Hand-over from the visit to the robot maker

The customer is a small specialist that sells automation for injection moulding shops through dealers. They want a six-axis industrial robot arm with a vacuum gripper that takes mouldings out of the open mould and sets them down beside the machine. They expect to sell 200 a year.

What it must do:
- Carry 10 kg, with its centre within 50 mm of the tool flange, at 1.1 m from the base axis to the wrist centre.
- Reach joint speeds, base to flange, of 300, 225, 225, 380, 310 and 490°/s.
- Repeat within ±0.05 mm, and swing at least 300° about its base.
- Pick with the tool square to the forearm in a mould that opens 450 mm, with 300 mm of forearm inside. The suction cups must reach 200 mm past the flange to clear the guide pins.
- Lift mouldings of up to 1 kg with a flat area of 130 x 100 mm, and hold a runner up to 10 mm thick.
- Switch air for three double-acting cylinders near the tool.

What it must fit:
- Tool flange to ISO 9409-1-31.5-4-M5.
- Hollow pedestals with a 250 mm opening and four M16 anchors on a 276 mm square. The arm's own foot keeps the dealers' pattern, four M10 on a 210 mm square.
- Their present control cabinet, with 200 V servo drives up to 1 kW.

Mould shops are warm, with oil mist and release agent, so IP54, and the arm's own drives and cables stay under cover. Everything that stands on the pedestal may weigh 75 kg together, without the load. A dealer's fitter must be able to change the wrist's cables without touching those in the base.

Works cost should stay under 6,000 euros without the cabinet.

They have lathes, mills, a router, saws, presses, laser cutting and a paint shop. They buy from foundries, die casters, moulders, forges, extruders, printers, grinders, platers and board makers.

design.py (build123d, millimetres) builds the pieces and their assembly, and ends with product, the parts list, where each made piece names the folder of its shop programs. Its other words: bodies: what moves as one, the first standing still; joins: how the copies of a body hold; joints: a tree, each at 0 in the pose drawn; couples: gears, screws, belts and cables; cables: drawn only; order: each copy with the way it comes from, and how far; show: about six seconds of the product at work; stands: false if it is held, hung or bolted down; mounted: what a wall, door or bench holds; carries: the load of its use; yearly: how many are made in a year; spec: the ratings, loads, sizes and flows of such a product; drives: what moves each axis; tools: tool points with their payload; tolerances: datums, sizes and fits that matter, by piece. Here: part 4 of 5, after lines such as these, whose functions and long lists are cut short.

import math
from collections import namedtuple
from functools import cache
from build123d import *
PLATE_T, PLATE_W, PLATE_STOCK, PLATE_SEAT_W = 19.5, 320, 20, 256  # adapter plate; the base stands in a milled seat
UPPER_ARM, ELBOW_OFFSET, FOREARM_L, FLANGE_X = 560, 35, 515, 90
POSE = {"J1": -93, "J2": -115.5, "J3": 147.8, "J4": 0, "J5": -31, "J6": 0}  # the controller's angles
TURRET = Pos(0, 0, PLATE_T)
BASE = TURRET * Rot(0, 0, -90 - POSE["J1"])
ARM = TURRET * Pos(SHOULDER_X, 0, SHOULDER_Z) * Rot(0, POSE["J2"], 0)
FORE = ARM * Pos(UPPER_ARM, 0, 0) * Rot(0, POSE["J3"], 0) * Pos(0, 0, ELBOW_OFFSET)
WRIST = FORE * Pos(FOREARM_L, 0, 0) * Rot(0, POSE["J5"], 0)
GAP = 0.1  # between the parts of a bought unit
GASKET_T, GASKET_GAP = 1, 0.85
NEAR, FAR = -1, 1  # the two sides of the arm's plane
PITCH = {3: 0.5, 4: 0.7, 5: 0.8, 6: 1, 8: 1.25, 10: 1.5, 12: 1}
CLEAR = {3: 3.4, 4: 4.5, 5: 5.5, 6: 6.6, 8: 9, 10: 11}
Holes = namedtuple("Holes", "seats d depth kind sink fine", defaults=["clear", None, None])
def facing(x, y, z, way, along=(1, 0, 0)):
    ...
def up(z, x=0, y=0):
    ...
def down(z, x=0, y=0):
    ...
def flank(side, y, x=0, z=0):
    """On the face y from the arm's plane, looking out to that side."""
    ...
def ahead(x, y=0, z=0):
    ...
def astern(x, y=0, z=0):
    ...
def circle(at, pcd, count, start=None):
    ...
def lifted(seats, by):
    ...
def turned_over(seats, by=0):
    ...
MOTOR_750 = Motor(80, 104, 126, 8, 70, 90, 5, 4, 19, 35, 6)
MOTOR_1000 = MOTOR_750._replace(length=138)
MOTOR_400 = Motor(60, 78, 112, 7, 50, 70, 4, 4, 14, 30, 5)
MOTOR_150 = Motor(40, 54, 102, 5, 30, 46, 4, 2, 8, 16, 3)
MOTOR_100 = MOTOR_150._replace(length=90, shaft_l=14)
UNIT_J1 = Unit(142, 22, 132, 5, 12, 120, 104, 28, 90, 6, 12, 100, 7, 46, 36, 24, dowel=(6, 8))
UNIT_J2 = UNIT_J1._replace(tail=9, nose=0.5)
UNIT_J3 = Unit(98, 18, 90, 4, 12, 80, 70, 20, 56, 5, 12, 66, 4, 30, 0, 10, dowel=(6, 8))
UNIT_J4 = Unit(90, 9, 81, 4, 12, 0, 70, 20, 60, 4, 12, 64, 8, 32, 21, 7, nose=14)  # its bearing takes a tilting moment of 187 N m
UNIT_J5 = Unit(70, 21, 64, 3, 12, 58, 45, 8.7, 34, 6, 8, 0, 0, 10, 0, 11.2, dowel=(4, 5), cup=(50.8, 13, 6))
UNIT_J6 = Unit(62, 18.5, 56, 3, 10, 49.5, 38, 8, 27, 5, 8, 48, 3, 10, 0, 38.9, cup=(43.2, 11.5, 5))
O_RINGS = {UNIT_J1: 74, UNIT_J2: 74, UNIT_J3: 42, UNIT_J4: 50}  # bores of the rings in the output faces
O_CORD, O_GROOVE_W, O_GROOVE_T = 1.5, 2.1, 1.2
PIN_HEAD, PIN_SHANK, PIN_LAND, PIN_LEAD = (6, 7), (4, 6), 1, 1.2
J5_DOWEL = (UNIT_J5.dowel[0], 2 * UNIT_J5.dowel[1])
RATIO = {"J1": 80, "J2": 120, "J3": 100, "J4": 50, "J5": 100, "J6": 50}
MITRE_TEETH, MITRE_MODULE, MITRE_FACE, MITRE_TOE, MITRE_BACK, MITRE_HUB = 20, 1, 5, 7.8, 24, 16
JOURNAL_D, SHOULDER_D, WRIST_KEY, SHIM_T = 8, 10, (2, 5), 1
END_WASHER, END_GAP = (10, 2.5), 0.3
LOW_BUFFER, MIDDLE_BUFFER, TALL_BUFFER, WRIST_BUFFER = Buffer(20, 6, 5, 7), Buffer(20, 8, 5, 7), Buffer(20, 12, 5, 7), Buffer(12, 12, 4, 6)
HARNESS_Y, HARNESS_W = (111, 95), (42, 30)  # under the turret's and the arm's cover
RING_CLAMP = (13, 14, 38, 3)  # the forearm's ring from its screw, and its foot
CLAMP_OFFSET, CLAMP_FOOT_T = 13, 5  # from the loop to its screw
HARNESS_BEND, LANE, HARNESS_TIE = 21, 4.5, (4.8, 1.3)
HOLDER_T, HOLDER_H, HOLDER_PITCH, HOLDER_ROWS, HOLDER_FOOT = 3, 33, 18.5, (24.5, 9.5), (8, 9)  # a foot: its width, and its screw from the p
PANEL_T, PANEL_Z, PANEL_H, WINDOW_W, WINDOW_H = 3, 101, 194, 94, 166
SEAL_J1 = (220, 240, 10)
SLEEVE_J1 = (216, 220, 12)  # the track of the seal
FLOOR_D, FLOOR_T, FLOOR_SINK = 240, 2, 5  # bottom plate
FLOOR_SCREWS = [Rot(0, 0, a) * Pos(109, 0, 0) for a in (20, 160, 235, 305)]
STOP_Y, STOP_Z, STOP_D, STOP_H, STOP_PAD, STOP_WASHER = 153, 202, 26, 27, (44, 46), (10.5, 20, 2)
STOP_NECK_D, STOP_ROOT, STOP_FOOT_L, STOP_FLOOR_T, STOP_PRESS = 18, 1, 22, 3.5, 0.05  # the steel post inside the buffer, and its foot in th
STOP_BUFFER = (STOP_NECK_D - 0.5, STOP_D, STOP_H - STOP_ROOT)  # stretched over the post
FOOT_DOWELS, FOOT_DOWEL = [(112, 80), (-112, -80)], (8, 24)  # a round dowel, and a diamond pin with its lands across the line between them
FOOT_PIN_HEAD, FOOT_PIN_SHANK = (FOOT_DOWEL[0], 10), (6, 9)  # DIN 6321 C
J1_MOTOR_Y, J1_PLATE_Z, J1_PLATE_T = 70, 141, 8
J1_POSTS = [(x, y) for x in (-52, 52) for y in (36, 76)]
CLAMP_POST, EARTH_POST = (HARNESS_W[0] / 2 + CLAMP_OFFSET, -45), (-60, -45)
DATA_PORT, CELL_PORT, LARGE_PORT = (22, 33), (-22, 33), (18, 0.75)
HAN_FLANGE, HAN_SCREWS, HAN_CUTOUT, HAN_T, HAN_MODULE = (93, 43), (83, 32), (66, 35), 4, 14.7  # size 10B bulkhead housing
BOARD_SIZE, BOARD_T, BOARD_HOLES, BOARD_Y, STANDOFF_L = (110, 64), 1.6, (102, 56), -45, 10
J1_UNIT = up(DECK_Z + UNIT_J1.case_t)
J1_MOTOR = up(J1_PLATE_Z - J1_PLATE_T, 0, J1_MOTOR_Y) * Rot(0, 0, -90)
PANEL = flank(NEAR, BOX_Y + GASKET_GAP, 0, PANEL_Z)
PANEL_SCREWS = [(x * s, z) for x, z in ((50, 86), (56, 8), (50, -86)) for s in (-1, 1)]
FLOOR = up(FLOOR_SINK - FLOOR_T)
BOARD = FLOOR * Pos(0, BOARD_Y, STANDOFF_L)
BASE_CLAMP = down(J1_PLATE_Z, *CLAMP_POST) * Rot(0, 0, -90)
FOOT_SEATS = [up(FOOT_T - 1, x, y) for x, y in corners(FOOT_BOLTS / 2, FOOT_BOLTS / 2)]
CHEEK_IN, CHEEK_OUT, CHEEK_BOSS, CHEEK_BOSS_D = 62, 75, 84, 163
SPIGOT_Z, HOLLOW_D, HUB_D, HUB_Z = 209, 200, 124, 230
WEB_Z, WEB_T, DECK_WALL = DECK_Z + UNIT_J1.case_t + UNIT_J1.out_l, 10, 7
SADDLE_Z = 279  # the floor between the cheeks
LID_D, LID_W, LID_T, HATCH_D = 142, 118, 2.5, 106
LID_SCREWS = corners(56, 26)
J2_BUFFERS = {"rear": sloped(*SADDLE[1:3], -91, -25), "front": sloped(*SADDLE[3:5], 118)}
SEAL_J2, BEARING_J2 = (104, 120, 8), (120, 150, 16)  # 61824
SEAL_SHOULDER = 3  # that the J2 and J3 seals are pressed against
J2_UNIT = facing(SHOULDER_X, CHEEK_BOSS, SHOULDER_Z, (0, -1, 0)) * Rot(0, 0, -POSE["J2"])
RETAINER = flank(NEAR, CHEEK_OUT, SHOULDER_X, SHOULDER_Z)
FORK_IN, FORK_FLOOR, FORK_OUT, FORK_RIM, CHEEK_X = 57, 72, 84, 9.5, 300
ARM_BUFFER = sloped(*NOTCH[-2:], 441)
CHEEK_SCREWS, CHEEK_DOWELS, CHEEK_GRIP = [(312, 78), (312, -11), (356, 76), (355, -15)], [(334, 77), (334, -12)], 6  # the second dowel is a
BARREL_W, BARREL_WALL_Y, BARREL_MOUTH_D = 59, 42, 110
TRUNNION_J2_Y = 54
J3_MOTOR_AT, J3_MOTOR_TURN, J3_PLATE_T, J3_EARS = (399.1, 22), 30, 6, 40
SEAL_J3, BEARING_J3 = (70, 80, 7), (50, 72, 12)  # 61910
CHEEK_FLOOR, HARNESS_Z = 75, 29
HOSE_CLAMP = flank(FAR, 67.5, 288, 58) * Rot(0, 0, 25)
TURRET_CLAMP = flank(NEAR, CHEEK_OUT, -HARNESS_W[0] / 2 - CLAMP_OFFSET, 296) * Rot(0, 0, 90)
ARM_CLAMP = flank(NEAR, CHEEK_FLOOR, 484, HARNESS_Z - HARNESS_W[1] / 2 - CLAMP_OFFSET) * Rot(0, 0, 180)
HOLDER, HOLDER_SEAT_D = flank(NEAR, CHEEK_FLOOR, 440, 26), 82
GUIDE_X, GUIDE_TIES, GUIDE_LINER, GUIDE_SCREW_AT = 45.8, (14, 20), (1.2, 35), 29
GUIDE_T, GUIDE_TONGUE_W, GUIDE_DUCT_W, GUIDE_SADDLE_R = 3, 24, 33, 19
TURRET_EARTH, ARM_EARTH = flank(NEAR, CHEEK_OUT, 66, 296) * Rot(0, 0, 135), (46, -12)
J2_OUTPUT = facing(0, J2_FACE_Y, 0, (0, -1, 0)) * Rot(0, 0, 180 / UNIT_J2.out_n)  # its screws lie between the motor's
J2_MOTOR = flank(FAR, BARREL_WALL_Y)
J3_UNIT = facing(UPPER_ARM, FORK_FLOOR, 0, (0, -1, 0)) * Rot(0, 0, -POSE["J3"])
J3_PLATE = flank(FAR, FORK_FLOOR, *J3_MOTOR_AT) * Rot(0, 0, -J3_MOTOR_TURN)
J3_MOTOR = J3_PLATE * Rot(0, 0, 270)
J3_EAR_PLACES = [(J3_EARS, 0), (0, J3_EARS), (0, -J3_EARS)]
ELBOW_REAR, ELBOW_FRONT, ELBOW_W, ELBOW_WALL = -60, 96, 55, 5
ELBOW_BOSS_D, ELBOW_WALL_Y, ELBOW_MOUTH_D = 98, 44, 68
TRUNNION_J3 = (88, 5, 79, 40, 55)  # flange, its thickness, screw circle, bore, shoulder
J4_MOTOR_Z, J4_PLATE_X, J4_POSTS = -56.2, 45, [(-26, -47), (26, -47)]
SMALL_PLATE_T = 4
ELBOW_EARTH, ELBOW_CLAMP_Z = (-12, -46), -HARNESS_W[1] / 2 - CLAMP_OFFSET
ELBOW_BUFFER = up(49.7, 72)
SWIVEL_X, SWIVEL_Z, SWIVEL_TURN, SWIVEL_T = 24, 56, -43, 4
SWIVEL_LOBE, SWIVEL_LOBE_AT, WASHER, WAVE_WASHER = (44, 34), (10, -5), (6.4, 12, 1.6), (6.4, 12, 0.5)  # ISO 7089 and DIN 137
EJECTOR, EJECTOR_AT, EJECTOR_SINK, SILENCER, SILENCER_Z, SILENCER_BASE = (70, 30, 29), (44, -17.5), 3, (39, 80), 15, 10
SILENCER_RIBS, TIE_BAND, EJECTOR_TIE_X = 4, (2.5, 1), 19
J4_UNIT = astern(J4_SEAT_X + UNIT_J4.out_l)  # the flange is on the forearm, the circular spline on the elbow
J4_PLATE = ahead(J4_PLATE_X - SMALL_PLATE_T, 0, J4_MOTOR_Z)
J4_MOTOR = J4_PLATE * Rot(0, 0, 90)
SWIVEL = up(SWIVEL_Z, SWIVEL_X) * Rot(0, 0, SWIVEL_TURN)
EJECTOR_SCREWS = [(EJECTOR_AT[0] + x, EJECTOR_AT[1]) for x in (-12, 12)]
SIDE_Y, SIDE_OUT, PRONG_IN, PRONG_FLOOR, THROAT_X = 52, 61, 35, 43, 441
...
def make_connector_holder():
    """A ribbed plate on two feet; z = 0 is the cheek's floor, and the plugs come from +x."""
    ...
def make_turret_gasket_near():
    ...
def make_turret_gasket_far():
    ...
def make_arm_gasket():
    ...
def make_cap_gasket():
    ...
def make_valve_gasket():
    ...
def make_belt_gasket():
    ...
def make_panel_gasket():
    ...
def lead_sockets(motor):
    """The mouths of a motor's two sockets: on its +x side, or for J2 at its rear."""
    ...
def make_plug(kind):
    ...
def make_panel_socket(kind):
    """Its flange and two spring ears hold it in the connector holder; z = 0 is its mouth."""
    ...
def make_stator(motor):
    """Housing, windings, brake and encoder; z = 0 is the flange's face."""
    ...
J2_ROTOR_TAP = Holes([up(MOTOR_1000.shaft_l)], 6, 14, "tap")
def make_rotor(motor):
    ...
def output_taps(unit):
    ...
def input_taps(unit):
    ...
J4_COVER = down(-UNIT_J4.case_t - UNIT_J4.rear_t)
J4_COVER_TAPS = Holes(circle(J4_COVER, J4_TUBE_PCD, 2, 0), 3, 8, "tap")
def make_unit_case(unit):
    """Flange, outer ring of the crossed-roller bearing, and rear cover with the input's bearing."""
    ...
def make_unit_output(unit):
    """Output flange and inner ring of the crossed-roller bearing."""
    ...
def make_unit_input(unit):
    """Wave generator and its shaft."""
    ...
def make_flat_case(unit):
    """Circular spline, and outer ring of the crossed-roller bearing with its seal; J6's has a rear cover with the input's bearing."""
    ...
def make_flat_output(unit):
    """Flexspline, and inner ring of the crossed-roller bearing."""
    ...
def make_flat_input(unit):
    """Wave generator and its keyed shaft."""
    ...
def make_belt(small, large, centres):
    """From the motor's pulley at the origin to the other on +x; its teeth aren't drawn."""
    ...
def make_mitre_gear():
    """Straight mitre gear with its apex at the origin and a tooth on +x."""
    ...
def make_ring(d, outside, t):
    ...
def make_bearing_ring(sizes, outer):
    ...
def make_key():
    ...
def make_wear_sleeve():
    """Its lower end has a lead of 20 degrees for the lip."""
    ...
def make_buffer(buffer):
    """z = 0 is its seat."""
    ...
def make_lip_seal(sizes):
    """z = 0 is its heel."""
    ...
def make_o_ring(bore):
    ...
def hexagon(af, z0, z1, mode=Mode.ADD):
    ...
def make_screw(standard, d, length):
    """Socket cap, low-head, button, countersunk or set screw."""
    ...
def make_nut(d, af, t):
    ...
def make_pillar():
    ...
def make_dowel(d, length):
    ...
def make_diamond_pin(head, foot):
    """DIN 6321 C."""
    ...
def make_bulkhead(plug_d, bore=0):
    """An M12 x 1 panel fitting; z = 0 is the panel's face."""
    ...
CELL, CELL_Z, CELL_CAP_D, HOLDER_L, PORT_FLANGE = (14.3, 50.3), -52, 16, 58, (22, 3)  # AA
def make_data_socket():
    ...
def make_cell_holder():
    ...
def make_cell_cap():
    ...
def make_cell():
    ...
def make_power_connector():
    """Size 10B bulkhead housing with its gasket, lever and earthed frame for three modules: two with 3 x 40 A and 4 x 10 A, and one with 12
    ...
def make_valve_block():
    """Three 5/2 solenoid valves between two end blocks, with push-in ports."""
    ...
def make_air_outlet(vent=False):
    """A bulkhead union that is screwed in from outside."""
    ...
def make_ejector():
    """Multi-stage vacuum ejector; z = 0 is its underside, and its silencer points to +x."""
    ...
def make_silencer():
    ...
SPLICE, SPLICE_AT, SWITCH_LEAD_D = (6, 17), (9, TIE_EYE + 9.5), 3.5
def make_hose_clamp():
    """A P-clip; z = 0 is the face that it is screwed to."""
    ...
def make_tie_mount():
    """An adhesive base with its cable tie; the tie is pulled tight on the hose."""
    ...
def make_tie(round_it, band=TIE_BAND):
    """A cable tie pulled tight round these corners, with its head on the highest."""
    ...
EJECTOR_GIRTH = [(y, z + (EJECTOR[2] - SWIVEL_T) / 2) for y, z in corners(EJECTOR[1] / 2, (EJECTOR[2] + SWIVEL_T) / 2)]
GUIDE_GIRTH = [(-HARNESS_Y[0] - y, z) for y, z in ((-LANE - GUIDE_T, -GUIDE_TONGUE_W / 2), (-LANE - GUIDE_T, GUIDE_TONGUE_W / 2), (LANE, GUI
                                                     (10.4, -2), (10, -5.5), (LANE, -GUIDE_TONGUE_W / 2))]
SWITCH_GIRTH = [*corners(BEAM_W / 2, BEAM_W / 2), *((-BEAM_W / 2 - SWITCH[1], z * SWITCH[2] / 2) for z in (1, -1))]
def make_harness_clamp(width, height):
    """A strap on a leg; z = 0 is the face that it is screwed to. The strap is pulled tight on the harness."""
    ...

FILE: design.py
def make_ring_clamp():
    """A strap on a leg that reaches in through the valve window."""
    x, y, depth, t = RING_CLAMP
    with BuildPart() as part:
        block(-5, x + 3, -5, 5, 0, t)
        block(x - 3, x + 3, -5, 5, -depth, 0)
        rod(ahead(x, -y, -depth), 22, -4, 4)
        rod(ahead(x, -y, -depth), 16, -4, 4, Mode.SUBTRACT)
        rod(up(0), CLEAR[4], 0, t, Mode.SUBTRACT)
    return part.part


LUG_T, LUG_L = 0.8, 16


def make_earth_lug():
    with BuildPart() as part:
        rod(up(0), 8, 0, LUG_T)
        block(-2, 2, 0, LUG_L, 0, LUG_T)
        block(-2, 2, 8, LUG_L, 0, 4)
        rod(up(0), 4.3, 0, LUG_T, Mode.SUBTRACT)
    return part.part


def make_vacuum_switch():
    length, t, h = SWITCH
    with BuildPart() as part:
        pad(up(0), length, h, 3, 0, t)
        pad(up(t), 18, 10, 1, -0.8, 0, Mode.SUBTRACT)
        machine(Holes([up(t - 3, x) for x, _ in SWITCH_PLACES], CLEAR[3], t, sink=(6, 4)))
    return part.part


CUP_THREAD_L, CUP_STEM_L = 20, 26


def make_cup_stem():
    with BuildPart() as part:
        rod(up(0), 10, -CUP_THREAD_L, 0)
        hexagon(14, 0, 5)
        turned([(0, 5), (4, 5), (4, CUP_STEM_L), (2.5, CUP_STEM_L), (2.5, CUP_STEM_L + 3), (3.5, CUP_STEM_L + 3), (3, CUP_STEM_L + 5), (0, CUP_STEM_L + 5)])
        rod(up(0), 3, -CUP_THREAD_L, CUP_STEM_L + 5, Mode.SUBTRACT)
    return part.part


def make_suction_cup():
    with BuildPart() as part:
        turned([(2.5, 0), (6, 0), (6, 5), (9, 7.5), (6, 10), (11, 15), (10, 15), (4.5, 10), (7, 7.5), (3.5, 6), (3.5, 3), (2.5, 3)])
    return part.part


NIPPER_TAPS = Holes([down(0, 0, y - NIPPER_AT[1]) for _, y in NIPPER_PLACES], 4, 10, "tap")


def jaw_finger(side, z0):
    """Its tip is bevelled, to lead the runner in."""
    length, w, _ = NIPPER
    face, back = side * JAW_OPEN / 2, side * (w / 2 - 2)
    across([(face, z0), (back, z0), (back, length), (face + side * JAW_LEAD[0], length), (face, length - JAW_LEAD[1])], -6, 6)


def make_sprue_gripper():
    """Body and fixed jaw; z = 0 is the face that it is screwed on by."""
    length, w, h = NIPPER
    with BuildPart() as part:
        pad(up(0), w, h, 2, 0, length - JAW_L)
        jaw_finger(-1, length - JAW_L)
        block(-JAW_OPEN / 2, w / 2, -3 - GAP, 3 + GAP, length - JAW_L - 6 - GAP, length - JAW_L, Mode.SUBTRACT)
        machine(NIPPER_TAPS)
    return part.part


def make_sprue_jaw():
    length, w, _ = NIPPER
    with BuildPart() as part:
        block(JAW_OPEN / 2, w / 2 - 2, -3, 3, length - JAW_L - 6, length - JAW_L + 1)
        jaw_finger(1, length - JAW_L + GAP)
    return part.part


# ---------------------------------------------------------------- where the drives sit
def belt_place(motor, toward):
    """The motor's place, turned so that +x points at the driven pulley's axis, and the centre distance."""
    spot = Plane(motor).to_local_coords(toward.position)
    return motor * Rot(0, 0, math.degrees(math.atan2(spot.Y, spot.X))), math.hypot(spot.X, spot.Y)


AT = {"J1 unit": BASE * J1_UNIT, "J2 unit": TURRET * J2_UNIT, "J3 unit": ARM * J3_UNIT, "J4 unit": FORE * J4_UNIT, "J5 unit": FORE * J5_UNIT, "J6 unit": WRIST * J6_UNIT,
      "J1 output": TURRET * J1_UNIT, "J1 motor": BASE * J1_MOTOR, "J2 motor": ARM * J2_MOTOR, "J3 motor": ARM * J3_MOTOR, "J4 motor": FORE * J4_MOTOR,
      "J5 motor": FORE * WRIST_PLATES[FAR] * Rot(0, 0, 180), "J6 motor": FORE * WRIST_PLATES[NEAR] * Rot(0, 0, 180),
      "J2 output": ARM * J2_OUTPUT * up(-UNIT_J2.out_l), "J2 hub": ARM * flank(FAR, J2_HUB_Y), "J2 trunnion": ARM * flank(NEAR, TRUNNION_J2_Y),
      "J3 trunnion": FORE * j3_axis(NEAR, ELBOW_W - TRUNNION_J3[1]), "J4 tube": FORE * J4_UNIT * J4_COVER, "elbow clamp": FORE * facing(0, ELBOW_WALL_Y, ELBOW_CLAMP_Z, (0, -1, 0)) * Rot(0, 0, 180),
      "J2 guide": ARM * flank(NEAR, GUIDE_Y), "holder": ARM * HOLDER, "air union": ARM * HOLDER * LINK_PLACES["air"],
      "J1 tube": TURRET * up(WEB_Z + WEB_T), "J5 pulley": FORE * flank(FAR, WRIST_BELT_Y, FOREARM_L), "input cover": FORE * INPUT_COVER,
      "wrist trunnion": WRIST * flank(NEAR, CARTRIDGE_Y), "support cap": FORE * flank(NEAR, PRONG_FLOOR, FOREARM_L), "output plate": WRIST * ahead(J6_FACE_X),
      "cross shaft": WRIST * flank(NEAR, 0) * Rot(0, 0, 180 / MITRE_TEETH), "J6 gear": WRIST * ahead(0) * Rot(0, 0, 180),
      "flange": WRIST * ahead(FLANGE_X - FLANGE_T), "adapter": WRIST * ahead(FLANGE_X), "beam foot": WRIST * astern(BEAM_X), "tool plate": WRIST * ahead(TOOL_X),
      "tool face": WRIST * ahead(TOOL_X + TOOL_SHEET), "switch": WRIST * flank(NEAR, BEAM_W / 2, SWITCH_X), "swivel": FORE * SWIVEL,
      "ejector": FORE * SWIVEL * up(SWIVEL_T, *EJECTOR_AT), "panel": BASE * PANEL, "panel face": BASE * PANEL * up(PANEL_T), "valve plate": FORE * VALVE_PLATE}
AT |= {f"J{n} pulley": AT[f"J{n} unit"] * shaft_end(unit) for n, unit in ((1, UNIT_J1), (3, UNIT_J3), (4, UNIT_J4))}
AT |= {"J6 pulley": AT["cross shaft"] * up(WRIST_BELT_Y), "J6 input": AT["J6 unit"] * Rot(0, 0, 180), "J3 output": AT["J3 unit"],
       "J5 output": AT["J5 unit"] * Rot(0, 0, -POSE["J5"])}
KEYED_TIPS = {"J5 pulley": AT["J5 unit"] * shaft_end(UNIT_J5), "J6 pulley": AT["cross shaft"] * CROSS_TIPS[1], "Cross gear": AT["cross shaft"] * CROSS_TIPS[0],
              "J6 gear": AT["J6 input"] * shaft_end(UNIT_J6)}
PULLEYS = {1: (J1_MOTOR_PULLEY, J1_PULLEY), 3: (J3_MOTOR_PULLEY, J3_PULLEY), 4: (J4_MOTOR_PULLEY, J4_PULLEY), 5: (SMALL_MOTOR_PULLEY, WRIST_PULLEY),
           6: (SMALL_MOTOR_PULLEY, WRIST_PULLEY)}
BELTS = {n: belt_place(AT[f"J{n} motor"], AT[f"J{n} pulley"]) for n in PULLEYS}
MOTORS = {1: MOTOR_750, 2: MOTOR_1000, 3: MOTOR_400, 4: MOTOR_150, 5: MOTOR_100, 6: MOTOR_100}
UNITS = {1: UNIT_J1, 2: UNIT_J2, 3: UNIT_J3, 4: UNIT_J4, 5: UNIT_J5, 6: UNIT_J6}
OTHER_SIDE = Rot(180, 0, 0)
EARTH = {"base": BASE * down(J1_PLATE_Z, *EARTH_POST), "turret": TURRET * TURRET_EARTH, "upper arm": ARM * flank(NEAR, -BARREL_WALL_Y, *ARM_EARTH),
         "elbow": FORE * flank(NEAR, -ELBOW_WALL_Y, *ELBOW_EARTH) * Rot(0, 0, -90), "forearm": FORE * FORE_EARTH}
TIES = {"forearm": FORE * flank(NEAR, SIDE_OUT, 470, -23) * Rot(0, 0, -4), "flange": WRIST * flank(NEAR, BEAM_W / 2, 128) * Rot(0, 0, 55)}
TIES["prong"] = TIES["forearm"] * Pos(38, 0)
SPLICES = [TIES["flange"] * ahead(x, *SPLICE_AT) * up(-SPLICE[1] / 2) for x in (-6, 16)]
# name: size, body, seats
BUFFERS = {"J2 rear buffer": (LOW_BUFFER, "turret", [TURRET * J2_BUFFERS["rear"]]), "J2 front buffer": (MIDDLE_BUFFER, "turret", [TURRET * J2_BUFFERS["front"]]),
           "Arm buffer": (TALL_BUFFER, "upper arm", [ARM * ARM_BUFFER]), "Elbow buffer": (LOW_BUFFER, "elbow", [FORE * ELBOW_BUFFER]),
           "J5 buffer": (WRIST_BUFFER, "forearm", [FORE * seat for seat in J5_BUFFERS])}


def on(frame, seats):
    return [frame * seat for seat in seats]


def spots(frame, z, places):
    return [frame * up(z, x, y) for x, y in places]


def motor_screws(n):
    return motor_circle(AT[f"J{n} motor"] * down(-MOTORS[n].flange_t) * Rot(0, 0, 90), MOTORS[n])


def end_screw(name, body):
    return SUNK, 3, 10, body, [KEYED_TIPS[name] * up(END_GAP + END_WASHER[1])]


def grub(at, p):
    return [at * grub_seat(p.bore, p.key, *p.grub[1:])]


CAP, LOW, BUTTON, SUNK, GRUB = "ISO4762", "DIN7984", "ISO7380", "ISO10642", "ISO4026"
# Every screw goes in with medium thread locker, which also seals the holes that are tapped through a wall
# The reducers' screws are class 8.8 or better, at 2.2 kN (M3), 3.9 kN (M4), 6.5 kN (M5) and 9.2 kN (M6): friction alone holds 1.5 times each peak torque, and the dowels a crash
# name: standard, size, length, body, seats
SCREWS = {
    "Foot screw": (CAP, 10, 40, "base", on(BASE, FOOT_SEATS)),
    "Stop screw": (LOW, 10, 12, "base", [BASE * up(STOP_Z + STOP_H + STOP_WASHER[2], 0, -STOP_Y)]),
    "Bottom plate screw": (BUTTON, 4, 10, "base", [BASE * seat * down(FLOOR_SINK - FLOOR_T) for seat in FLOOR_SCREWS]),
    "Board screw": (BUTTON, 3, 8, "base", spots(BASE * BOARD, BOARD_T, BOARD_POSTS)),
    "Panel screw": (BUTTON, 4, 12, "base", spots(AT["panel face"], 0, PANEL_SCREWS)),
    "Connector screw": (BUTTON, 4, 12, "base", on(AT["panel face"] * up(HAN_T), HAN_PLACES)),
    "J1 case screw": (CAP, 5, 35, "base", case_circle(AT["J1 unit"], UNIT_J1)),
    "J1 motor screw": (CAP, 5, 16, "base", motor_screws(1)),
    "J1 plate screw": (CAP, 6, 20, "base", [BASE * down(J1_PLATE_Z - J1_PLATE_T, x, y) for x, y in J1_POSTS]),
    "Base clamp screw": (BUTTON, 4, 12, "base", [BASE * BASE_CLAMP * up(CLAMP_FOOT_T)]),
    "Base earth screw": (BUTTON, 4, 8, "base", [EARTH["base"] * up(LUG_T)]),
    "J1 pulley screw": (CAP, 3, 14, "J1 input", on(AT["J1 pulley"], pulley_holes(J1_PULLEY).seats)),
    "J1 set screw": (GRUB, 5, 6, "J1 rotor", grub(AT["J1 motor"], J1_MOTOR_PULLEY)),
    "J1 output screw": (CAP, 6, 20, "turret", output_circle(AT["J1 tube"], UNIT_J1)),
    "J1 tube screw": (CAP, 3, 8, "turret", on(AT["J1 tube"], J1_TUBE_HOLES.seats)),
    "Lid screw": (SUNK, 3, 8, "turret", spots(TURRET, SADDLE_Z + LID_T, LID_SCREWS)),
    "J2 case screw": (CAP, 5, 35, "turret", turned_over(case_circle(AT["J2 unit"], UNIT_J2), -UNIT_J2.case_t)),
    "Retainer screw": (CAP, 4, 12, "turret", on(TURRET * RETAINER, RETAINER_HOLES[0].seats)),
    "Turret clamp screw": (BUTTON, 4, 12, "turret", [TURRET * TURRET_CLAMP * up(CLAMP_FOOT_T)]),
    "Turret earth screw": (BUTTON, 4, 8, "turret", [EARTH["turret"] * up(LUG_T)]),
    "Turret cover screw": (CAP, 4, 12, "turret", on(TURRET, TURRET_COVER_HOLES[NEAR].seats + TURRET_COVER_HOLES[FAR].seats)),
    "J2 output screw": (CAP, 6, 16, "upper arm", on(ARM, J2_OUTPUT_HOLES.seats)),
    "J2 hub screw": (CAP, 3, 10, "J2 rotor", on(AT["J2 hub"], J2_HUB_HOLES.seats)),
    "J2 end screw": (CAP, 6, 16, "J2 rotor", [AT["J2 hub"] * up(J2_HUB_ENDS[1] + J2_WASHER[1])]),
    "J2 motor screw": (CAP, 5, 20, "upper arm", motor_screws(2)),
    "J2 trunnion screw": (CAP, 4, 14, "upper arm", on(AT["J2 trunnion"], J2_TRUNNION_HOLES.seats)),
    "J3 case screw": (CAP, 4, 30, "upper arm", turned_over(case_circle(AT["J3 unit"], UNIT_J3), -UNIT_J3.case_t)),
    "J3 motor screw": (CAP, 4, 12, "upper arm", motor_screws(3)),
    "J3 plate screw": (CAP, 4, 12, "upper arm", spots(ARM * J3_PLATE, J3_PLATE_T, J3_EAR_PLACES)),
    "J3 pulley screw": (CAP, 3, 12, "J3 input", on(AT["J3 pulley"], pulley_holes(J3_PULLEY).seats)),
    "J3 set screw": (GRUB, 4, 5, "J3 rotor", grub(AT["J3 motor"], J3_MOTOR_PULLEY)),
    "Cheek screw": (CAP, 6, 20, "upper arm", on(ARM, CHEEK_HOLES.seats)),
    "Guide screw": (BUTTON, 3, 8, "upper arm", on(AT["J2 guide"], lifted(GUIDE_SCREWS, GUIDE_T))),
    "Holder screw": (BUTTON, 4, 10, "upper arm", spots(AT["holder"], HOLDER_T, HOLDER_SCREWS)),

    "Arm clamp screw": (BUTTON, 4, 12, "upper arm", [ARM * ARM_CLAMP * up(CLAMP_FOOT_T)]),
    "Arm earth screw": (BUTTON, 4, 8, "upper arm", [EARTH["upper arm"] * up(LUG_T)]),
    "Arm cover screw": (CAP, 4, 12, "upper arm", on(ARM, ARM_COVER_HOLES[NEAR].seats + ARM_COVER_HOLES[FAR].seats)),
    "Hose clamp screw": (BUTTON, 5, 12, "upper arm", [ARM * HOSE_CLAMP * up(6)]),
    "J3 output screw": (CAP, 5, 16, "elbow", output_circle(FORE * J3_WALL, UNIT_J3)),
    "J3 trunnion screw": (CAP, 3, 10, "elbow", on(AT["J3 trunnion"], J3_TRUNNION_HOLES.seats)),
    "J4 output screw": (CAP, 4, 20, "elbow", on(FORE, J4_OUTPUT_SEATS)),
    "J4 motor screw": (CAP, 4, 10, "elbow", motor_screws(4)),
    "J4 plate screw": (CAP, 4, 12, "elbow", [FORE * astern(J4_PLATE_X - SMALL_PLATE_T, y, z) for y, z in J4_POSTS]),
    "J4 pulley screw": (CAP, 3, 12, "J4 input", on(AT["J4 pulley"], pulley_holes(J4_PULLEY).seats)),
    "J4 set screw": (GRUB, 3, 4, "J4 rotor", grub(AT["J4 motor"], J4_MOTOR_PULLEY)),
    "Cap screw": (CAP, 4, 12, "elbow", on(FORE, CAP_HOLES.seats)),
    "Elbow earth screw": (BUTTON, 4, 8, "elbow", [EARTH["elbow"] * up(LUG_T)]),
    "Elbow clamp screw": (BUTTON, 4, 12, "elbow", [AT["elbow clamp"] * up(CLAMP_FOOT_T)]),
    "Swivel screw": (BUTTON, 6, 20, "elbow", [AT["swivel"] * up(SWIVEL_T + WASHER[2] + WAVE_WASHER[2])]),
    "Ejector screw": (CAP, 4, 30, "ejector", spots(AT["swivel"], SWIVEL_T + EJECTOR[2] - EJECTOR_SINK, EJECTOR_SCREWS)),
    "J4 case screw": (CAP, 4, 20, "forearm", case_circle(AT["J4 unit"], UNIT_J4)),
    "J4 tube screw": (CAP, 3, 8, "forearm", on(AT["J4 tube"], J4_TUBE_HOLES.seats)),
    "J5 case screw": (CAP, 3, 25, "forearm", case_circle(AT["J5 unit"], UNIT_J5)),
    "Input cover screw": (CAP, 3, 10, "forearm", turned_over(input_ears(AT["input cover"]))),
    "Support cap screw": (BUTTON, 3, 10, "forearm", on(AT["support cap"], SUPPORT_CAP_HOLES.seats)),
    "J5 motor screw": (CAP, 4, 10, "forearm", motor_screws(5)),
    "J6 motor screw": (CAP, 4, 10, "forearm", motor_screws(6)),
    "Wrist plate screw": (CAP, 3, 10, "forearm", [seat for at in WRIST_PLATES.values() for seat in spots(FORE * at, SMALL_PLATE_T, WRIST_PLATE_SLOTS)]),
    "J5 set screw": (GRUB, 3, 4, "J5 rotor", grub(AT["J5 motor"], SMALL_MOTOR_PULLEY)),
    "J6 set screw": (GRUB, 3, 4, "J6 rotor", grub(AT["J6 motor"], SMALL_MOTOR_PULLEY)),
    "J5 pulley screw": end_screw("J5 pulley", "J5 input"),
    "J6 pulley screw": end_screw("J6 pulley", "cross shaft"),
    "Cross gear screw": end_screw("Cross gear", "cross shaft"),
    "J6 gear screw": end_screw("J6 gear", "J6 input"),
    "Valve screw": (BUTTON, 3, 8, "forearm", spots(AT["valve plate"], VALVE_PLATE_T, VALVE_BLOCK_PLACES)),
    "Valve plate screw": (BUTTON, 3, 8, "forearm", spots(AT["valve plate"], VALVE_PLATE_T, VALVE_PLATE_PLACES)),
    "Forearm earth screw": (BUTTON, 4, 6, "forearm", [EARTH["forearm"] * up(LUG_T)]),
    "Forearm clamp screw": (BUTTON, 4, 8, "forearm", [FORE * FORE_CLAMP * up(RING_CLAMP[3])]),
    "Side cover screw": (CAP, 3, 8, "forearm", [FORE * turn * seat for turn in (Location(), OTHER_SIDE) for seat in SHORT_COVER_HOLES.seats + LONG_COVER_HOLES.seats]),
    "J5 output screw": (BUTTON, 6, 14, "wrist", j5_output_circle(WRIST * facing(0, WRIST_WALL_Y, 0, (0, -1, 0)))),
    "Grease plug": (GRUB, 8, 8, "wrist", [WRIST * GREASE_PORT * up(-1)]),
    "Wrist trunnion screw": (CAP, 3, 10, "wrist", on(AT["wrist trunnion"], CARTRIDGE_HOLES.seats)),
    "J6 case screw": (CAP, 3, 25, "wrist", case_circle(AT["J6 unit"], UNIT_J6)),
    "J6 output screw": (BUTTON, 5, 10, "flange", on(AT["output plate"], OUTPUT_PLATE_HOLES[0].seats)),
    "Flange screw": (SUNK, 4, 10, "flange", on(AT["flange"], COLLAR_HOLES.seats)),
    "Adapter screw": (CAP, 5, 12, "flange", on(AT["adapter"], ADAPTER_HOLES[0].seats)),
    "Beam foot screw": (CAP, 5, 16, "flange", circle(WRIST * ahead(BEAM_X), ADAPTER_PCD, 4, 0)),
    "Beam screw": (SUNK, 5, 16, "flange", on(AT["beam foot"], BEAM_FOOT_HOLES.seats)),
    "Tool plate screw": (CAP, 5, 16, "flange", spots(AT["tool face"], 0, BEAM_PLACES)),
    "Switch screw": (CAP, 3, 20, "flange", spots(AT["switch"], SWITCH[1] - 3, SWITCH_PLACES)),
    "Sprue gripper screw": (CAP, 4, 14, "flange", turned_over(spots(AT["tool plate"], 0, NIPPER_PLACES))),
}


def screws(name):
    standard, size, length, _, seats = SCREWS[name]
    return [seat * make_screw(standard, size, length) for seat in seats]


def dowel_places(n):
    """On the output's face, looking into the reducer."""
    return turned_over(dowel_circle(AT[f"J{n} output"] * up(UNITS[n].out_l), UNITS[n]))


def buffers(name):
    size, _, seats = BUFFERS[name]
    return [seat * make_buffer(size) for seat in seats]


def plug_place(n, kind):
    return AT[f"J{n} motor"] * lead_sockets(MOTORS[n])[kind]


def link_place(name):
    return AT["holder"] * LINK_MOUTHS[name]


def link_places(kind):
    return [link_place(f"J{n} {kind}") for n in (4, 5, 6)]


def o_ring_place(n):
    return AT[f"J{n} unit"] * up(UNITS[n].out_l - O_GROOVE_T / 2)


if __name__ == "__main__":
    small_stator, small_rotor, small_pulley = make_stator(MOTOR_100), make_rotor(MOTOR_100), make_small_motor_pulley()
    wrist_pulley, wrist_plate, mitre_gear = make_wrist_pulley(), make_wrist_motor_plate(), make_mitre_gear()
    wrist_belt, arm_gasket, large_o_ring = make_belt(*PULLEYS[5], BELTS[5][1]), make_arm_gasket(), make_o_ring(O_RINGS[UNIT_J1])
    valve_cover, belt_cover, valve_gasket, belt_gasket = make_valve_cover(), make_belt_cover(), make_valve_gasket(), make_belt_gasket()
    cross_inner, cross_outer = make_bearing_ring(BEARING_CROSS, False), make_bearing_ring(BEARING_CROSS, True)
    standoff, air_fitting, panel_nut, air_outlet = make_ring(3, STANDOFF_D, STANDOFF_L), make_bulkhead(12.5), make_nut(PORT_D, 18, 6), make_air_outlet()
    cup_stem, cup, cup_nut = make_cup_stem(), make_suction_cup(), make_nut(10, 16, 5)
    tall_clamp, sides = make_harness_clamp(HARNESS_W[0], HARNESS_Y[0] - CHEEK_OUT), (FORE, FORE * OTHER_SIDE)
    earth_lug, tie_mount, connector_nut = make_earth_lug(), make_tie_mount(), make_nut(4, 7, 3.2)
    port_nut, guide_tie = make_nut(LARGE_PORT[0], 22, 3), make_tie(GUIDE_GIRTH, HARNESS_TIE)
    large_plug, power_plug, encoder_plug = make_plug("large power"), make_plug("power"), make_plug("encoder")
    power_socket, encoder_socket, splice = make_panel_socket("power"), make_panel_socket("encoder"), make_ring(SWITCH_LEAD_D, *SPLICE)
    wrist_key, end_washer, shim, pillar, switch_tie = make_key(), make_end_washer(), make_ring(JOURNAL_D, SHOULDER_D, SHIM_T), make_pillar(), make_tie(SWITCH_GIRTH)
    diamond_pin, j5_dowel = make_diamond_pin(PIN_HEAD, PIN_SHANK), make_dowel(*J5_DOWEL)
    data_port, cell_port = spots(AT["panel face"], 0, LARGE_PORTS)
    assembly = Compound(children=[
        BASE * up(-PLATE_T) * make_adapter_plate(),  # Adapter plate-1
        BASE * make_base(),  # Base-1
        BASE * up(-FOOT_DOWEL[1] / 2, *FOOT_DOWELS[0]) * make_dowel(*FOOT_DOWEL),  # Foot dowel-1
        BASE * up(0, *FOOT_DOWELS[1]) * Rot(0, 0, math.degrees(math.atan2(*FOOT_DOWELS[1][::-1]))) * make_diamond_pin(FOOT_PIN_HEAD, FOOT_PIN_SHANK),  # Foot diamond pin-1
        BASE * FLOOR * make_bottom_plate(),  # Bottom plate-1
        *[at * standoff for at in spots(BASE * BOARD, -STANDOFF_L, BOARD_POSTS)],  # Standoff
        BASE * BOARD * make_feedback_board(),  # Feedback board-1
        AT["panel"] * up(-GASKET_GAP) * make_panel_gasket(),  # Panel gasket-1
        AT["panel"] * make_connector_plate(),  # Connector plate-1
        *[at * air_fitting for at in spots(AT["panel face"], 0, PANEL_PORTS[:3])],  # Air fitting
        AT["panel face"] * Pos(*PANEL_PORTS[3]) * air_fitting,  # Breather-1
        AT["panel face"] * Pos(*PANEL_PORTS[4]) * make_bulkhead(14, 9),  # Signal socket-1
        *[at * panel_nut for at in turned_over(spots(AT["panel"], 0, PANEL_PORTS))],  # Panel nut
        data_port * make_data_socket(),  # Data socket-1
        cell_port * make_cell_holder(),  # Cell holder-1
        cell_port * up(CELL_Z) * make_cell(),  # Backup cell-1
        cell_port * make_cell_cap(),  # Cell cap-1
        *[at * port_nut for at in turned_over(spots(AT["panel"], 0, LARGE_PORTS))],  # Port nut
        AT["panel face"] * HAN_AT * make_power_connector(),  # Power connector-1
        *[at * connector_nut for at in turned_over(on(AT["panel"], HAN_PLACES))],  # Connector nut
        BASE * up(STOP_Z, 0, -STOP_Y) * make_stop_sleeve(),  # Stop sleeve-1
        BASE * up(STOP_Z + STOP_ROOT, 0, -STOP_Y) * make_ring(*STOP_BUFFER),  # Stop buffer-1
        BASE * up(STOP_Z + STOP_H, 0, -STOP_Y) * make_ring(*STOP_WASHER),  # Stop washer-1
        BASE * up(SPIGOT_Z) * make_lip_seal(SEAL_J1),  # J1 seal-1
        AT["J1 unit"] * make_unit_case(UNIT_J1),  # J1 circular spline-1
        AT["J1 output"] * make_unit_output(UNIT_J1),  # J1 flexspline-1
        AT["J1 unit"] * make_unit_input(UNIT_J1),  # J1 wave generator-1
        AT["J1 pulley"] * make_j1_pulley(),  # J1 pulley-1
        AT["J1 motor"] * make_stator(MOTOR_750),  # J1 stator-1
        AT["J1 motor"] * make_rotor(MOTOR_750),  # J1 rotor-1
        AT["J1 motor"] * make_j1_motor_pulley(),  # J1 motor pulley-1
        AT["J1 motor"] * Rot(0, 0, 90) * make_j1_motor_plate(),  # J1 motor plate-1
        BELTS[1][0] * make_belt(*PULLEYS[1], BELTS[1][1]),  # J1 belt-1
        *[o_ring_place(n) * large_o_ring for n in (1, 2)],  # Large O-ring
        TURRET * make_turret(),  # Turret-1
        TURRET * up(SPIGOT_Z) * make_wear_sleeve(),  # J1 wear sleeve-1
        *[at * diamond_pin for at in dowel_places(1)],  # J1 dowel
        *[at * diamond_pin for at in dowel_places(2)],  # J2 dowel
        *[at * diamond_pin for at in dowel_places(3)],  # J3 dowel
        *[at * up(-J5_DOWEL[1] / 2) * j5_dowel for at in dowel_places(5)],  # J5 dowel
        *buffers("J2 rear buffer"),  # J2 rear buffer
        *buffers("J2 front buffer"),  # J2 front buffer
        *buffers("Arm buffer"),  # Arm buffer
        *buffers("Elbow buffer"),  # Elbow buffer
        *buffers("J5 buffer"),  # J5 buffer
        *[plug_place(n, "power") * large_plug for n in (1, 2, 3)],  # Power plug
        *[at * power_plug for at in (*(plug_place(n, "power") for n in (4, 5, 6)), *link_places("power"))],  # Wrist power plug
        *[at * encoder_plug for at in (*(plug_place(n, "encoder") for n in MOTORS), *link_places("encoder"))],  # Encoder plug
        AT["J1 tube"] * make_j1_cable_tube(),  # J1 cable tube-1
        TURRET * up(SADDLE_Z) * make_turret_lid(),  # Turret lid-1
        TURRET * flank(NEAR, CHEEK_OUT) * make_turret_gasket_near(),  # Turret gasket near-1
        TURRET * flank(FAR, CHEEK_OUT) * make_turret_gasket_far(),  # Turret gasket far-1
        TURRET * make_turret_cover_near(),  # Turret cover near-1
        TURRET * make_turret_cover_far(),  # Turret cover far-1
        TURRET * j2_axis(FAR, CHEEK_IN + SEAL_SHOULDER) * down(SEAL_J2[2]) * make_lip_seal(SEAL_J2),  # J2 seal-1
        AT["J2 unit"] * make_unit_case(UNIT_J2),  # J2 flexspline-1
        AT["J2 output"] * make_unit_output(UNIT_J2),  # J2 circular spline-1
        AT["J2 unit"] * make_unit_input(UNIT_J2),  # J2 wave generator-1
        AT["J2 hub"] * make_j2_hub(),  # J2 hub-1
        AT["J2 hub"] * up(J2_HUB_ENDS[1]) * make_j2_end_washer(),  # J2 end washer-1
        AT["J2 motor"] * make_stator(MOTOR_1000),  # J2 stator-1
        AT["J2 motor"] * make_rotor(MOTOR_1000),  # J2 rotor-1
        AT["J2 trunnion"] * make_j2_trunnion(),  # J2 trunnion-1
        AT["J2 trunnion"] * up(J2_BEARING_Z) * make_bearing_ring(BEARING_J2, False),  # J2 bearing inner ring-1
        AT["J2 trunnion"] * up(J2_BEARING_Z) * make_bearing_ring(BEARING_J2, True),  # J2 bearing outer ring-1
        TURRET * RETAINER * make_bearing_retainer(),  # Bearing retainer-1
        *[at * tall_clamp for at in (BASE * BASE_CLAMP, TURRET * TURRET_CLAMP)],  # Tall harness clamp
        *[at * earth_lug for at in EARTH.values()],  # Earth lug
        ARM * ARM_CLAMP * make_harness_clamp(HARNESS_W[1], HARNESS_Y[1] - CHEEK_FLOOR),  # Low harness clamp-1
        AT["J2 guide"] * make_j2_cable_guide(),  # J2 cable guide-1
        *[ARM * ahead(x) * guide_tie for x in GUIDE_TIES],  # Guide tie
        AT["holder"] * make_connector_holder(),  # Connector holder-1
        *[at * power_socket for at in link_places("power")],  # Wrist power socket
        *[at * encoder_socket for at in link_places("encoder")],  # Encoder socket
        link_place("valves") * make_panel_socket("valves"),  # Valve socket-1
        link_place("valves") * make_plug("valves"),  # Valve plug-1
        AT["air union"] * air_outlet,  # Air union-1
        AT["air union"] * down(-HOLDER_T) * make_nut(OUTLET_THREAD[0], 11, 3),  # Union nut-1
        AT["elbow clamp"] * make_harness_clamp(HARNESS_W[1], ELBOW_WALL_Y),  # Elbow harness clamp-1
        FORE * FORE_CLAMP * make_ring_clamp(),  # Forearm harness clamp-1
        ARM * make_upper_arm(),  # Upper arm-1
        ARM * make_arm_cheek(),  # Arm cheek-1
        ARM * flank(NEAR, FORK_IN - 9.5, *CHEEK_DOWELS[0]) * make_dowel(6, 16),  # Cheek dowel-1
        ARM * flank(NEAR, FORK_IN, *CHEEK_DOWELS[1]) * Rot(0, 0, 90) * diamond_pin,  # Cheek diamond pin-1
        *[ARM * flank(NEAR, y) * arm_gasket for y in (FORK_OUT, -FORK_OUT - GASKET_T)],  # Arm gasket
        ARM * make_arm_cover_near(),  # Arm cover near-1
        ARM * make_arm_cover_far(),  # Arm cover far-1
        ARM * HOSE_CLAMP * make_hose_clamp(),  # Hose clamp-1
        *[at * tie_mount for at in TIES.values()],  # Tie mount
        *[at * splice for at in SPLICES],  # Butt splice
        ARM * flank(FAR, FORK_IN + SEAL_SHOULDER, UPPER_ARM) * down(SEAL_J3[2]) * make_lip_seal(SEAL_J3),  # J3 seal-1
        AT["J3 unit"] * make_unit_case(UNIT_J3),  # J3 circular spline-1
        AT["J3 unit"] * make_unit_output(UNIT_J3),  # J3 flexspline-1
        AT["J3 unit"] * make_unit_input(UNIT_J3),  # J3 wave generator-1
        o_ring_place(3) * make_o_ring(O_RINGS[UNIT_J3]),  # J3 O-ring-1
        AT["J3 pulley"] * make_j3_pulley(),  # J3 pulley-1
        AT["J3 motor"] * make_stator(MOTOR_400),  # J3 stator-1
        AT["J3 motor"] * make_rotor(MOTOR_400),  # J3 rotor-1
        AT["J3 motor"] * make_j3_motor_pulley(),  # J3 motor pulley-1
        ARM * J3_PLATE * make_j3_motor_plate(),  # J3 motor plate-1
        BELTS[3][0] * make_belt(*PULLEYS[3], BELTS[3][1]),  # J3 belt-1
        AT["J3 trunnion"] * make_j3_trunnion(),  # J3 trunnion-1
        AT["J3 trunnion"] * up(J3_BEARING_Z) * make_bearing_ring(BEARING_J3, False),  # J3 bearing inner ring-1
        AT["J3 trunnion"] * up(J3_BEARING_Z) * make_bearing_ring(BEARING_J3, True),  # J3 bearing outer ring-1
        FORE * make_elbow_housing(),  # Elbow housing-1
        FORE * astern(ELBOW_REAR) * make_cap_gasket(),  # Cap gasket-1
        FORE * make_elbow_cap(),  # Elbow cap-1
        AT["J4 unit"] * make_unit_case(UNIT_J4),  # J4 flexspline-1
        AT["J4 unit"] * make_unit_output(UNIT_J4),  # J4 circular spline-1
        AT["J4 unit"] * make_unit_input(UNIT_J4),  # J4 wave generator-1
        o_ring_place(4) * make_o_ring(O_RINGS[UNIT_J4]),  # J4 O-ring-1
        AT["J4 pulley"] * make_j4_pulley(),  # J4 pulley-1
        AT["J4 motor"] * make_stator(MOTOR_150),  # J4 stator-1
        AT["J4 motor"] * make_rotor(MOTOR_150),  # J4 rotor-1
        AT["J4 motor"] * make_j4_motor_pulley(),  # J4 motor pulley-1
        *[AT[f"J{n} motor"] * small_stator for n in (5, 6)],  # Wrist stator
        *[AT[f"J{n} motor"] * small_rotor for n in (5, 6)],  # Wrist rotor
        *[AT[f"J{n} motor"] * small_pulley for n in (5, 6)],  # Small motor pulley
        FORE * J4_PLATE * make_j4_motor_plate(),  # J4 motor plate-1
        BELTS[4][0] * make_belt(*PULLEYS[4], BELTS[4][1]),  # J4 belt-1
        AT["J4 tube"] * make_j4_cable_tube(),  # J4 cable tube-1
        AT["swivel"] * make_swivel_plate(),  # Swivel plate-1
        AT["swivel"] * up(SWIVEL_T) * make_ring(*WASHER),  # Swivel washer-1
        AT["swivel"] * up(SWIVEL_T + WASHER[2]) * make_ring(*WAVE_WASHER),  # Swivel wave washer-1
        AT["ejector"] * make_ejector(),  # Vacuum ejector-1
        AT["ejector"] * ahead(EJECTOR[0] / 2, 0, SILENCER_Z) * make_silencer(),  # Silencer-1
        AT["ejector"] * ahead(EJECTOR_TIE_X) * make_tie(EJECTOR_GIRTH),  # Ejector tie-1
        FORE * make_forearm(),  # Forearm-1
        *[at * flank(NEAR, SIDE_Y) * valve_gasket for at in sides],  # Valve gasket
        *[at * flank(NEAR, SIDE_Y) * belt_gasket for at in sides],  # Belt gasket
        *[at * valve_cover for at in sides],  # Valve cover
        *[at * belt_cover for at in sides],  # Belt cover
        AT["valve plate"] * make_valve_plate(),  # Valve plate-1
        AT["valve plate"] * make_valve_block(),  # Valve block-1
        *[at * air_outlet for at in spots(FORE, OUTLET_Z, AIR_OUTLETS)],  # Air outlet
        FORE * up(OUTLET_Z, *EXHAUST_AT) * make_air_outlet(vent=True),  # Exhaust vent-1
        *[at * flank(NEAR, PRONG_FLOOR, *MIDDLE_SCREW) * pillar for at in sides],  # Cover pillar
        *[FORE * at * wrist_plate for at in WRIST_PLATES.values()],  # Wrist motor plate
        *[BELTS[n][0] * wrist_belt for n in (5, 6)],  # Wrist belt
        *[AT[f"J{n} pulley"] * wrist_pulley for n in (5, 6)],  # Wrist pulley
        AT["J5 unit"] * make_flat_case(UNIT_J5),  # J5 circular spline-1
        AT["J5 output"] * make_flat_output(UNIT_J5),  # J5 flexspline-1
        AT["J5 unit"] * make_flat_input(UNIT_J5),  # J5 wave generator-1
        AT["input cover"] * make_j5_input_cover(),  # J5 input cover-1
        AT["input cover"] * down(INPUT_SHEET) * cross_inner,  # J5 input bearing inner ring-1
        AT["input cover"] * down(INPUT_SHEET) * cross_outer,  # J5 input bearing outer ring-1
        AT["J5 pulley"] * down(0) * make_ring(JOURNAL_D, SHOULDER_D, INPUT_SPACER_L),  # J5 input spacer-1
        AT["support cap"] * make_support_cap(),  # Support cap-1
        WRIST * flank(NEAR, SUPPORT_BEARING_Y) * make_bearing_ring(BEARING_J5, False),  # J5 bearing inner ring-1
        WRIST * flank(NEAR, SUPPORT_BEARING_Y) * make_bearing_ring(BEARING_J5, True),  # J5 bearing outer ring-1
        WRIST * make_wrist_housing(),  # Wrist housing-1
        AT["wrist trunnion"] * make_wrist_trunnion(),  # Wrist trunnion-1
        *[WRIST * flank(NEAR, y) * cross_inner for y in CROSS_BEARINGS_Y],  # Cross bearing inner ring
        *[WRIST * flank(NEAR, y) * cross_outer for y in CROSS_BEARINGS_Y],  # Cross bearing outer ring
        AT["cross shaft"] * make_cross_shaft(),  # Cross shaft-1
        *[AT[at] * mitre_gear for at in ("cross shaft", "J6 gear")],  # Mitre gear

        *[AT[at] * up(MITRE_BACK) * shim for at in ("cross shaft", "J6 gear")],  # Gear shim
        AT["J6 pulley"] * down(0) * make_ring(JOURNAL_D, SHOULDER_D, CROSS_SPACER_L),  # Cross spacer-1
        *[tip * up(WRIST_KEY[1] - KEYSEAT_L, KEYSEAT_R) * wrist_key for tip in KEYED_TIPS.values()],  # Wrist key
        *[tip * up(END_GAP) * end_washer for tip in KEYED_TIPS.values()],  # End washer
        AT["J6 unit"] * make_flat_case(UNIT_J6),  # J6 circular spline-1
        AT["J6 unit"] * make_flat_output(UNIT_J6),  # J6 flexspline-1
        AT["J6 input"] * make_flat_input(UNIT_J6),  # J6 wave generator-1
        AT["output plate"] * make_j6_output_plate(),  # J6 output plate-1
        AT["flange"] * make_tool_flange(),  # Tool flange-1
        AT["adapter"] * Pos(0, ISO_PCD / 2, -FLANGE_DOWEL_L / 2) * make_dowel(ISO_DOWEL, FLANGE_DOWEL_L),  # Flange dowel-1
        AT["adapter"] * make_gripper_adapter(),  # Gripper adapter-1
        AT["beam foot"] * make_beam_foot(),  # Beam foot-1
        WRIST * Pos(BEAM_X, 0, 0) * make_beam(),  # Beam-1
        AT["switch"] * make_vacuum_switch(),  # Vacuum switch-1
        *[WRIST * ahead(SWITCH_X + x * SWITCH_TIES / 2) * switch_tie for x in (-1, 1)],  # Switch tie
        AT["tool plate"] * make_tool_plate(),  # Tool plate-1
        *[at * cup_stem for at in spots(AT["tool face"], 0, CUPS)],  # Cup stem
        *[at * cup for at in spots(AT["tool face"], CUP_STEM_L, CUPS)],  # Suction cup
        *[at * cup_nut for at in turned_over(spots(AT["tool plate"], 0, CUPS))],  # Cup nut
        AT["tool face"] * Pos(*NIPPER_AT) * make_sprue_gripper(),  # Sprue gripper-1
        AT["tool face"] * Pos(*NIPPER_AT) * make_sprue_jaw(),  # Sprue jaw-1
        *screws("Foot screw"),  # Foot screw
        *screws("Stop screw"),  # Stop screw
        *screws("Bottom plate screw"),  # Bottom plate screw
        *screws("Board screw"),  # Board screw
        *screws("Panel screw"),  # Panel screw
        *screws("Connector screw"),  # Connector screw
        *screws("J1 case screw"),  # J1 case screw
        *screws("J1 motor screw"),  # J1 motor screw
        *screws("J1 plate screw"),  # J1 plate screw
        *screws("Base clamp screw"),  # Base clamp screw
        *screws("Base earth screw"),  # Base earth screw
        *screws("J1 pulley screw"),  # J1 pulley screw
        *screws("J1 set screw"),  # J1 set screw
        *screws("J1 output screw"),  # J1 output screw
        *screws("J1 tube screw"),  # J1 tube screw
        *screws("Lid screw"),  # Lid screw
        *screws("J2 case screw"),  # J2 case screw
        *screws("Retainer screw"),  # Retainer screw
        *screws("Turret clamp screw"),  # Turret clamp screw
        *screws("Turret earth screw"),  # Turret earth screw
        *screws("Turret cover screw"),  # Turret cover screw
        *screws("J2 output screw"),  # J2 output screw
        *screws("J2 hub screw"),  # J2 hub screw
        *screws("J2 end screw"),  # J2 end screw
        *screws("J2 motor screw"),  # J2 motor screw
        *screws("J2 trunnion screw"),  # J2 trunnion screw
        *screws("J3 case screw"),  # J3 case screw
        *screws("J3 motor screw"),  # J3 motor screw
        *screws("J3 plate screw"),  # J3 plate screw
        *screws("J3 pulley screw"),  # J3 pulley screw
        *screws("J3 set screw"),  # J3 set screw
        *screws("Cheek screw"),  # Cheek screw
        *screws("Guide screw"),  # Guide screw
        *screws("Holder screw"),  # Holder screw
        *screws("Arm clamp screw"),  # Arm clamp screw
        *screws("Arm earth screw"),  # Arm earth screw
        *screws("Arm cover screw"),  # Arm cover screw
        *screws("Hose clamp screw"),  # Hose clamp screw
        *screws("J3 output screw"),  # J3 output screw
        *screws("J3 trunnion screw"),  # J3 trunnion screw
        *screws("J4 case screw"),  # J4 case screw
        *screws("J4 motor screw"),  # J4 motor screw
        *screws("J4 plate screw"),  # J4 plate screw
        *screws("J4 pulley screw"),  # J4 pulley screw
        *screws("J4 set screw"),  # J4 set screw
        *screws("Cap screw"),  # Cap screw
        *screws("Elbow earth screw"),  # Elbow earth screw
        *screws("Elbow clamp screw"),  # Elbow clamp screw
        *screws("Swivel screw"),  # Swivel screw
        *screws("Ejector screw"),  # Ejector screw
        *screws("J4 output screw"),  # J4 output screw
        *screws("J4 tube screw"),  # J4 tube screw
        *screws("J5 case screw"),  # J5 case screw
        *screws("Input cover screw"),  # Input cover screw
        *screws("Support cap screw"),  # Support cap screw
        *screws("J5 motor screw"),  # J5 motor screw
        *screws("J6 motor screw"),  # J6 motor screw
        *screws("Wrist plate screw"),  # Wrist plate screw
        *screws("J5 set screw"),  # J5 set screw
        *screws("J6 set screw"),  # J6 set screw
        *screws("J5 pulley screw"),  # J5 pulley screw
        *screws("J6 pulley screw"),  # J6 pulley screw
        *screws("Cross gear screw"),  # Cross gear screw
        *screws("J6 gear screw"),  # J6 gear screw
        *screws("Valve screw"),  # Valve screw
        *screws("Valve plate screw"),  # Valve plate screw
        *screws("Forearm earth screw"),  # Forearm earth screw
        *screws("Forearm clamp screw"),  # Forearm clamp screw
        *screws("Side cover screw"),  # Side cover screw
        *screws("J5 output screw"),  # J5 output screw
        *screws("Grease plug"),  # Grease plug
        *screws("Wrist trunnion screw"),  # Wrist trunnion screw
        *screws("J6 case screw"),  # J6 case screw
        *screws("J6 output screw"),  # J6 output screw
        *screws("Flange screw"),  # Flange screw
        *screws("Adapter screw"),  # Adapter screw
        *screws("Beam foot screw"),  # Beam foot screw
        *screws("Beam screw"),  # Beam screw
        *screws("Tool plate screw"),  # Tool plate screw
        *screws("Switch screw"),  # Switch screw
        *screws("Sprue gripper screw"),  # Sprue gripper screw
    ])


# ---------------------------------------------------------------- the product
def point(frame, x=0, y=0, z=0):
    return [round(v, 3) for v in (frame * Pos(x, y, z)).position]


def way(frame, x=0, y=0, z=1):
    return [round(v, 6) for v in (frame * Pos(x, y, z)).position - frame.position]


def named(*names):
    """Copies by name: "Base" is Base-1, and a screw's name is all its copies."""
    return [copy for name in names
            for copy in ([f"{name}-{k + 1}" for k in range(len(SCREWS[name][4]))] if name in SCREWS else [name if name[-2:-1] == "-" else f"{name}-1"])]


def several(name, count):
    return [f"{name}-{k + 1}" for k in range(count)]


def made(material, finish, *names):
    return {name: {"folder": name.lower().replace(" ", "_"), "material": material, "finish": finish} for name in names}


def bought(what, finish, material, grams=None, holes=None, **more):
    threads = [{"male": False, "d": holes.d, "pitch": PITCH[holes.d], "from": point(seat), "to": point(seat, 0, 0, -holes.depth)} for seat in holes.seats] if holes and holes.kind == "tap" else []
    return {"bought": what, "finish": finish, "material": material, **({"grams": grams} if grams else {}), **({"threads": threads} if threads else {}), **more}


def thread(male, d, pitch, start, end):
    return [{"male": male, "d": d, "pitch": pitch, "from": start, "to": end}]


def reducer(n, size, case_grams, output_grams, input_grams, case="circular spline", output="flexspline", build=""):
    unit = UNITS[n]
    what = f"strain wave reducer, size {size}, {RATIO[f'J{n}']}:1, {'hollow shaft, ' if unit.bore else ''}{build}with crossed-roller output bearing"
    return {f"J{n} {case}": bought(what, "steel", "steel", case_grams, J4_COVER_TAPS if unit == UNIT_J4 else None),
            f"J{n} {output}": bought(what, "steel", "steel", output_grams, output_taps(unit)),
            f"J{n} wave generator": bought(what, "steel", "steel", input_grams, input_taps(unit))}


def servo(name, watts, newton_metres, amps, grams, end_tap=None):
    what = f"AC servo motor 200 V {watts} W, {newton_metres} N m, {amps} A, 6000 rpm, keyed shaft, with 24 V holding brake, absolute encoder and thermal protector"
    return {f"{name} stator": bought(what, "black paint", "aluminium", round(0.75 * grams)), f"{name} rotor": bought(what, "steel", "steel", round(0.25 * grams), end_tap)}


def bearing(name, what, grams=None):
    return {f"{name} {ring} ring": bought(what, "steel", "steel", round(grams * share)) if grams else {"bought": what} for ring, share in (("inner", 0.4), ("outer", 0.6))}


def belt_name(n):
    (small, large), centres = PULLEYS[n], BELTS[n][1]
    length = 2 * centres + math.pi * (pitch_r(small) + pitch_r(large)) + (pitch_r(large) - pitch_r(small)) ** 2 / centres
    return f"toothed belt HTD {round(length / small.belt.pitch) * small.belt.pitch}-{small.belt.pitch}M-{small.belt.width}"


WHITE, BLACK, BLUE = "#ecedea paint", "#141416 paint", "#2f7fe0 plastic"
PIECES = {
    # The castings are treated to T6 before they are machined
    **made("aluminium A356", BLACK, "Base"),
    **made("aluminium A356", WHITE, "Turret", "Turret cover near", "Turret cover far", "Upper arm", "Arm cheek", "Arm cover near", "Arm cover far", "Elbow housing",
           "Elbow cap", "Forearm", "Valve cover", "Belt cover", "Wrist housing"),
    **made("mild steel S235", WHITE, "Adapter plate"),
    **made("aluminium 5052-H32", WHITE, "Turret lid"),
    **made("aluminium 5052-H32", "aluminium", "Connector plate", "Bottom plate", "Valve plate", "Beam foot"),
    **made("aluminium 5052-H32", "#55575a paint", "Tool plate"),
    **made("mild steel S235", "zinc steel", "J1 motor plate", "J3 motor plate", "J4 motor plate", "Wrist motor plate", "Swivel plate", "End washer", "J2 end washer",
           "J5 input cover"),
    **made("steel C45", "blackened steel", "J2 trunnion", "J3 trunnion", "J2 hub", "Wrist trunnion", "Cross shaft", "J6 output plate", "Tool flange"),
    **made("structural steel S355", "blackened steel", "Stop sleeve"),
    **made("aluminium 6061-T6", "aluminium", "J1 motor pulley", "J1 pulley", "J3 motor pulley", "J3 pulley", "J4 motor pulley", "J4 pulley", "Small motor pulley", "Wrist pulley",
           "Bearing retainer", "Support cap", "Gripper adapter"),
    **made("aluminium 6061-T6", "black anodised aluminium", "Beam"),
    **made("acetal (POM)", "white plastic", "J1 cable tube", "J4 cable tube"),
    **made("rubber NBR", "light grey rubber", "Turret gasket near", "Turret gasket far", "Arm gasket", "Cap gasket"),
    **made("rubber NBR", "black rubber", "Valve gasket", "Belt gasket", "Panel gasket"),
    **made("PA12", "white plastic", "J2 cable guide", "Connector holder"),
    **made("FR4", "green", "Feedback board"),
    **reducer(1, 32, 1200, 1520, 420), **reducer(2, 32, 1200, 1540, 400, "flexspline", "circular spline", build="Oldham coupling at the input, "), **reducer(3, 25, 540, 740, 160),
    **reducer(4, 20, 430, 470, 200, "flexspline", "circular spline"), **reducer(5, 20, 350, 220, 80, build="flat cup unit, sealed output, keyed input shaft, "),
    **reducer(6, 17, 330, 140, 70, build="flat cup unit, sealed output, keyed input shaft in its rear cover, "),
    **servo("J1", 750, 2.39, 4.4, 2900), **servo("J2", 1000, 3.18, 5.7, 3400, J2_ROTOR_TAP), **servo("J3", 400, 1.27, 2.6, 1500), **servo("J4", 150, 0.48, 1.6, 750),
    **servo("Wrist", 100, 0.32, 1.1, 600),
    **bearing("J2 bearing", "sealed ball bearing 61824-2RS/C3, 120 x 150 x 16", 650), **bearing("J3 bearing", "sealed ball bearing 61910-2RS/C3, 50 x 72 x 12", 140),
    **bearing("J5 bearing", "BEARING 6805"), **bearing("Cross bearing", "BEARING 688"), **bearing("J5 input bearing", "BEARING 688"),  # all sealed, 2RS
    **{f"J{n} seal": bought("radial lip seal {} x {} x {}".format(*sizes), "black rubber", "rubber NBR") for n, sizes in ((1, SEAL_J1), (2, SEAL_J2), (3, SEAL_J3))},
    **{name: {"bought": f"ORING {O_RINGS[UNITS[n]]}x{O_CORD}"} for name, n in (("Large O-ring", 1), ("J3 O-ring", 3), ("J4 O-ring", 4))},
    **{name: bought(belt_name(n), "black rubber", "rubber") for name, n in (("J1 belt", 1), ("J3 belt", 3), ("J4 belt", 4), ("Wrist belt", 5))},
    "J1 wear sleeve": bought("wear sleeve {} x {} x {}, hardened to 50 HRC and plunge-ground".format(*SLEEVE_J1), "stainless steel", "stainless steel"),
    "Stop buffer": bought("polyurethane sleeve {} x {} x {}, 90 Shore A".format(*STOP_BUFFER), "black rubber", "TPU"),
    **{name: bought(f"polyurethane stop buffer {size.d} x {size.h}, 90 Shore A, on a steel stud M{size.stud}", "black rubber", "TPU", round(size.d * size.h / 40) + 3,
                    threads=thread(True, size.stud, PITCH[size.stud], [0, 0, 0], [0, 0, -size.stud_l])) for name, (size, _, _) in BUFFERS.items()},
    "Mitre gear": bought(f"hardened steel mitre gear, module {MITRE_MODULE}, {MITRE_TEETH} teeth, bore {JOURNAL_D} with keyway", "blackened steel", "steel", 20),
    "Wrist key": bought("parallel key DIN 6885 B, {0} x {0} x {1}".format(*WRIST_KEY), "steel", "steel"),
    "Gear shim": bought(f"shim pack {JOURNAL_D} x {SHOULDER_D} x {SHIM_T}, in steps of 0.05", "steel", "steel"),
    **{name: bought(f"ground spacer {JOURNAL_D} x {SHOULDER_D} x {length:g}", "steel", "steel") for name, length in (("Cross spacer", CROSS_SPACER_L), ("J5 input spacer", INPUT_SPACER_L))},
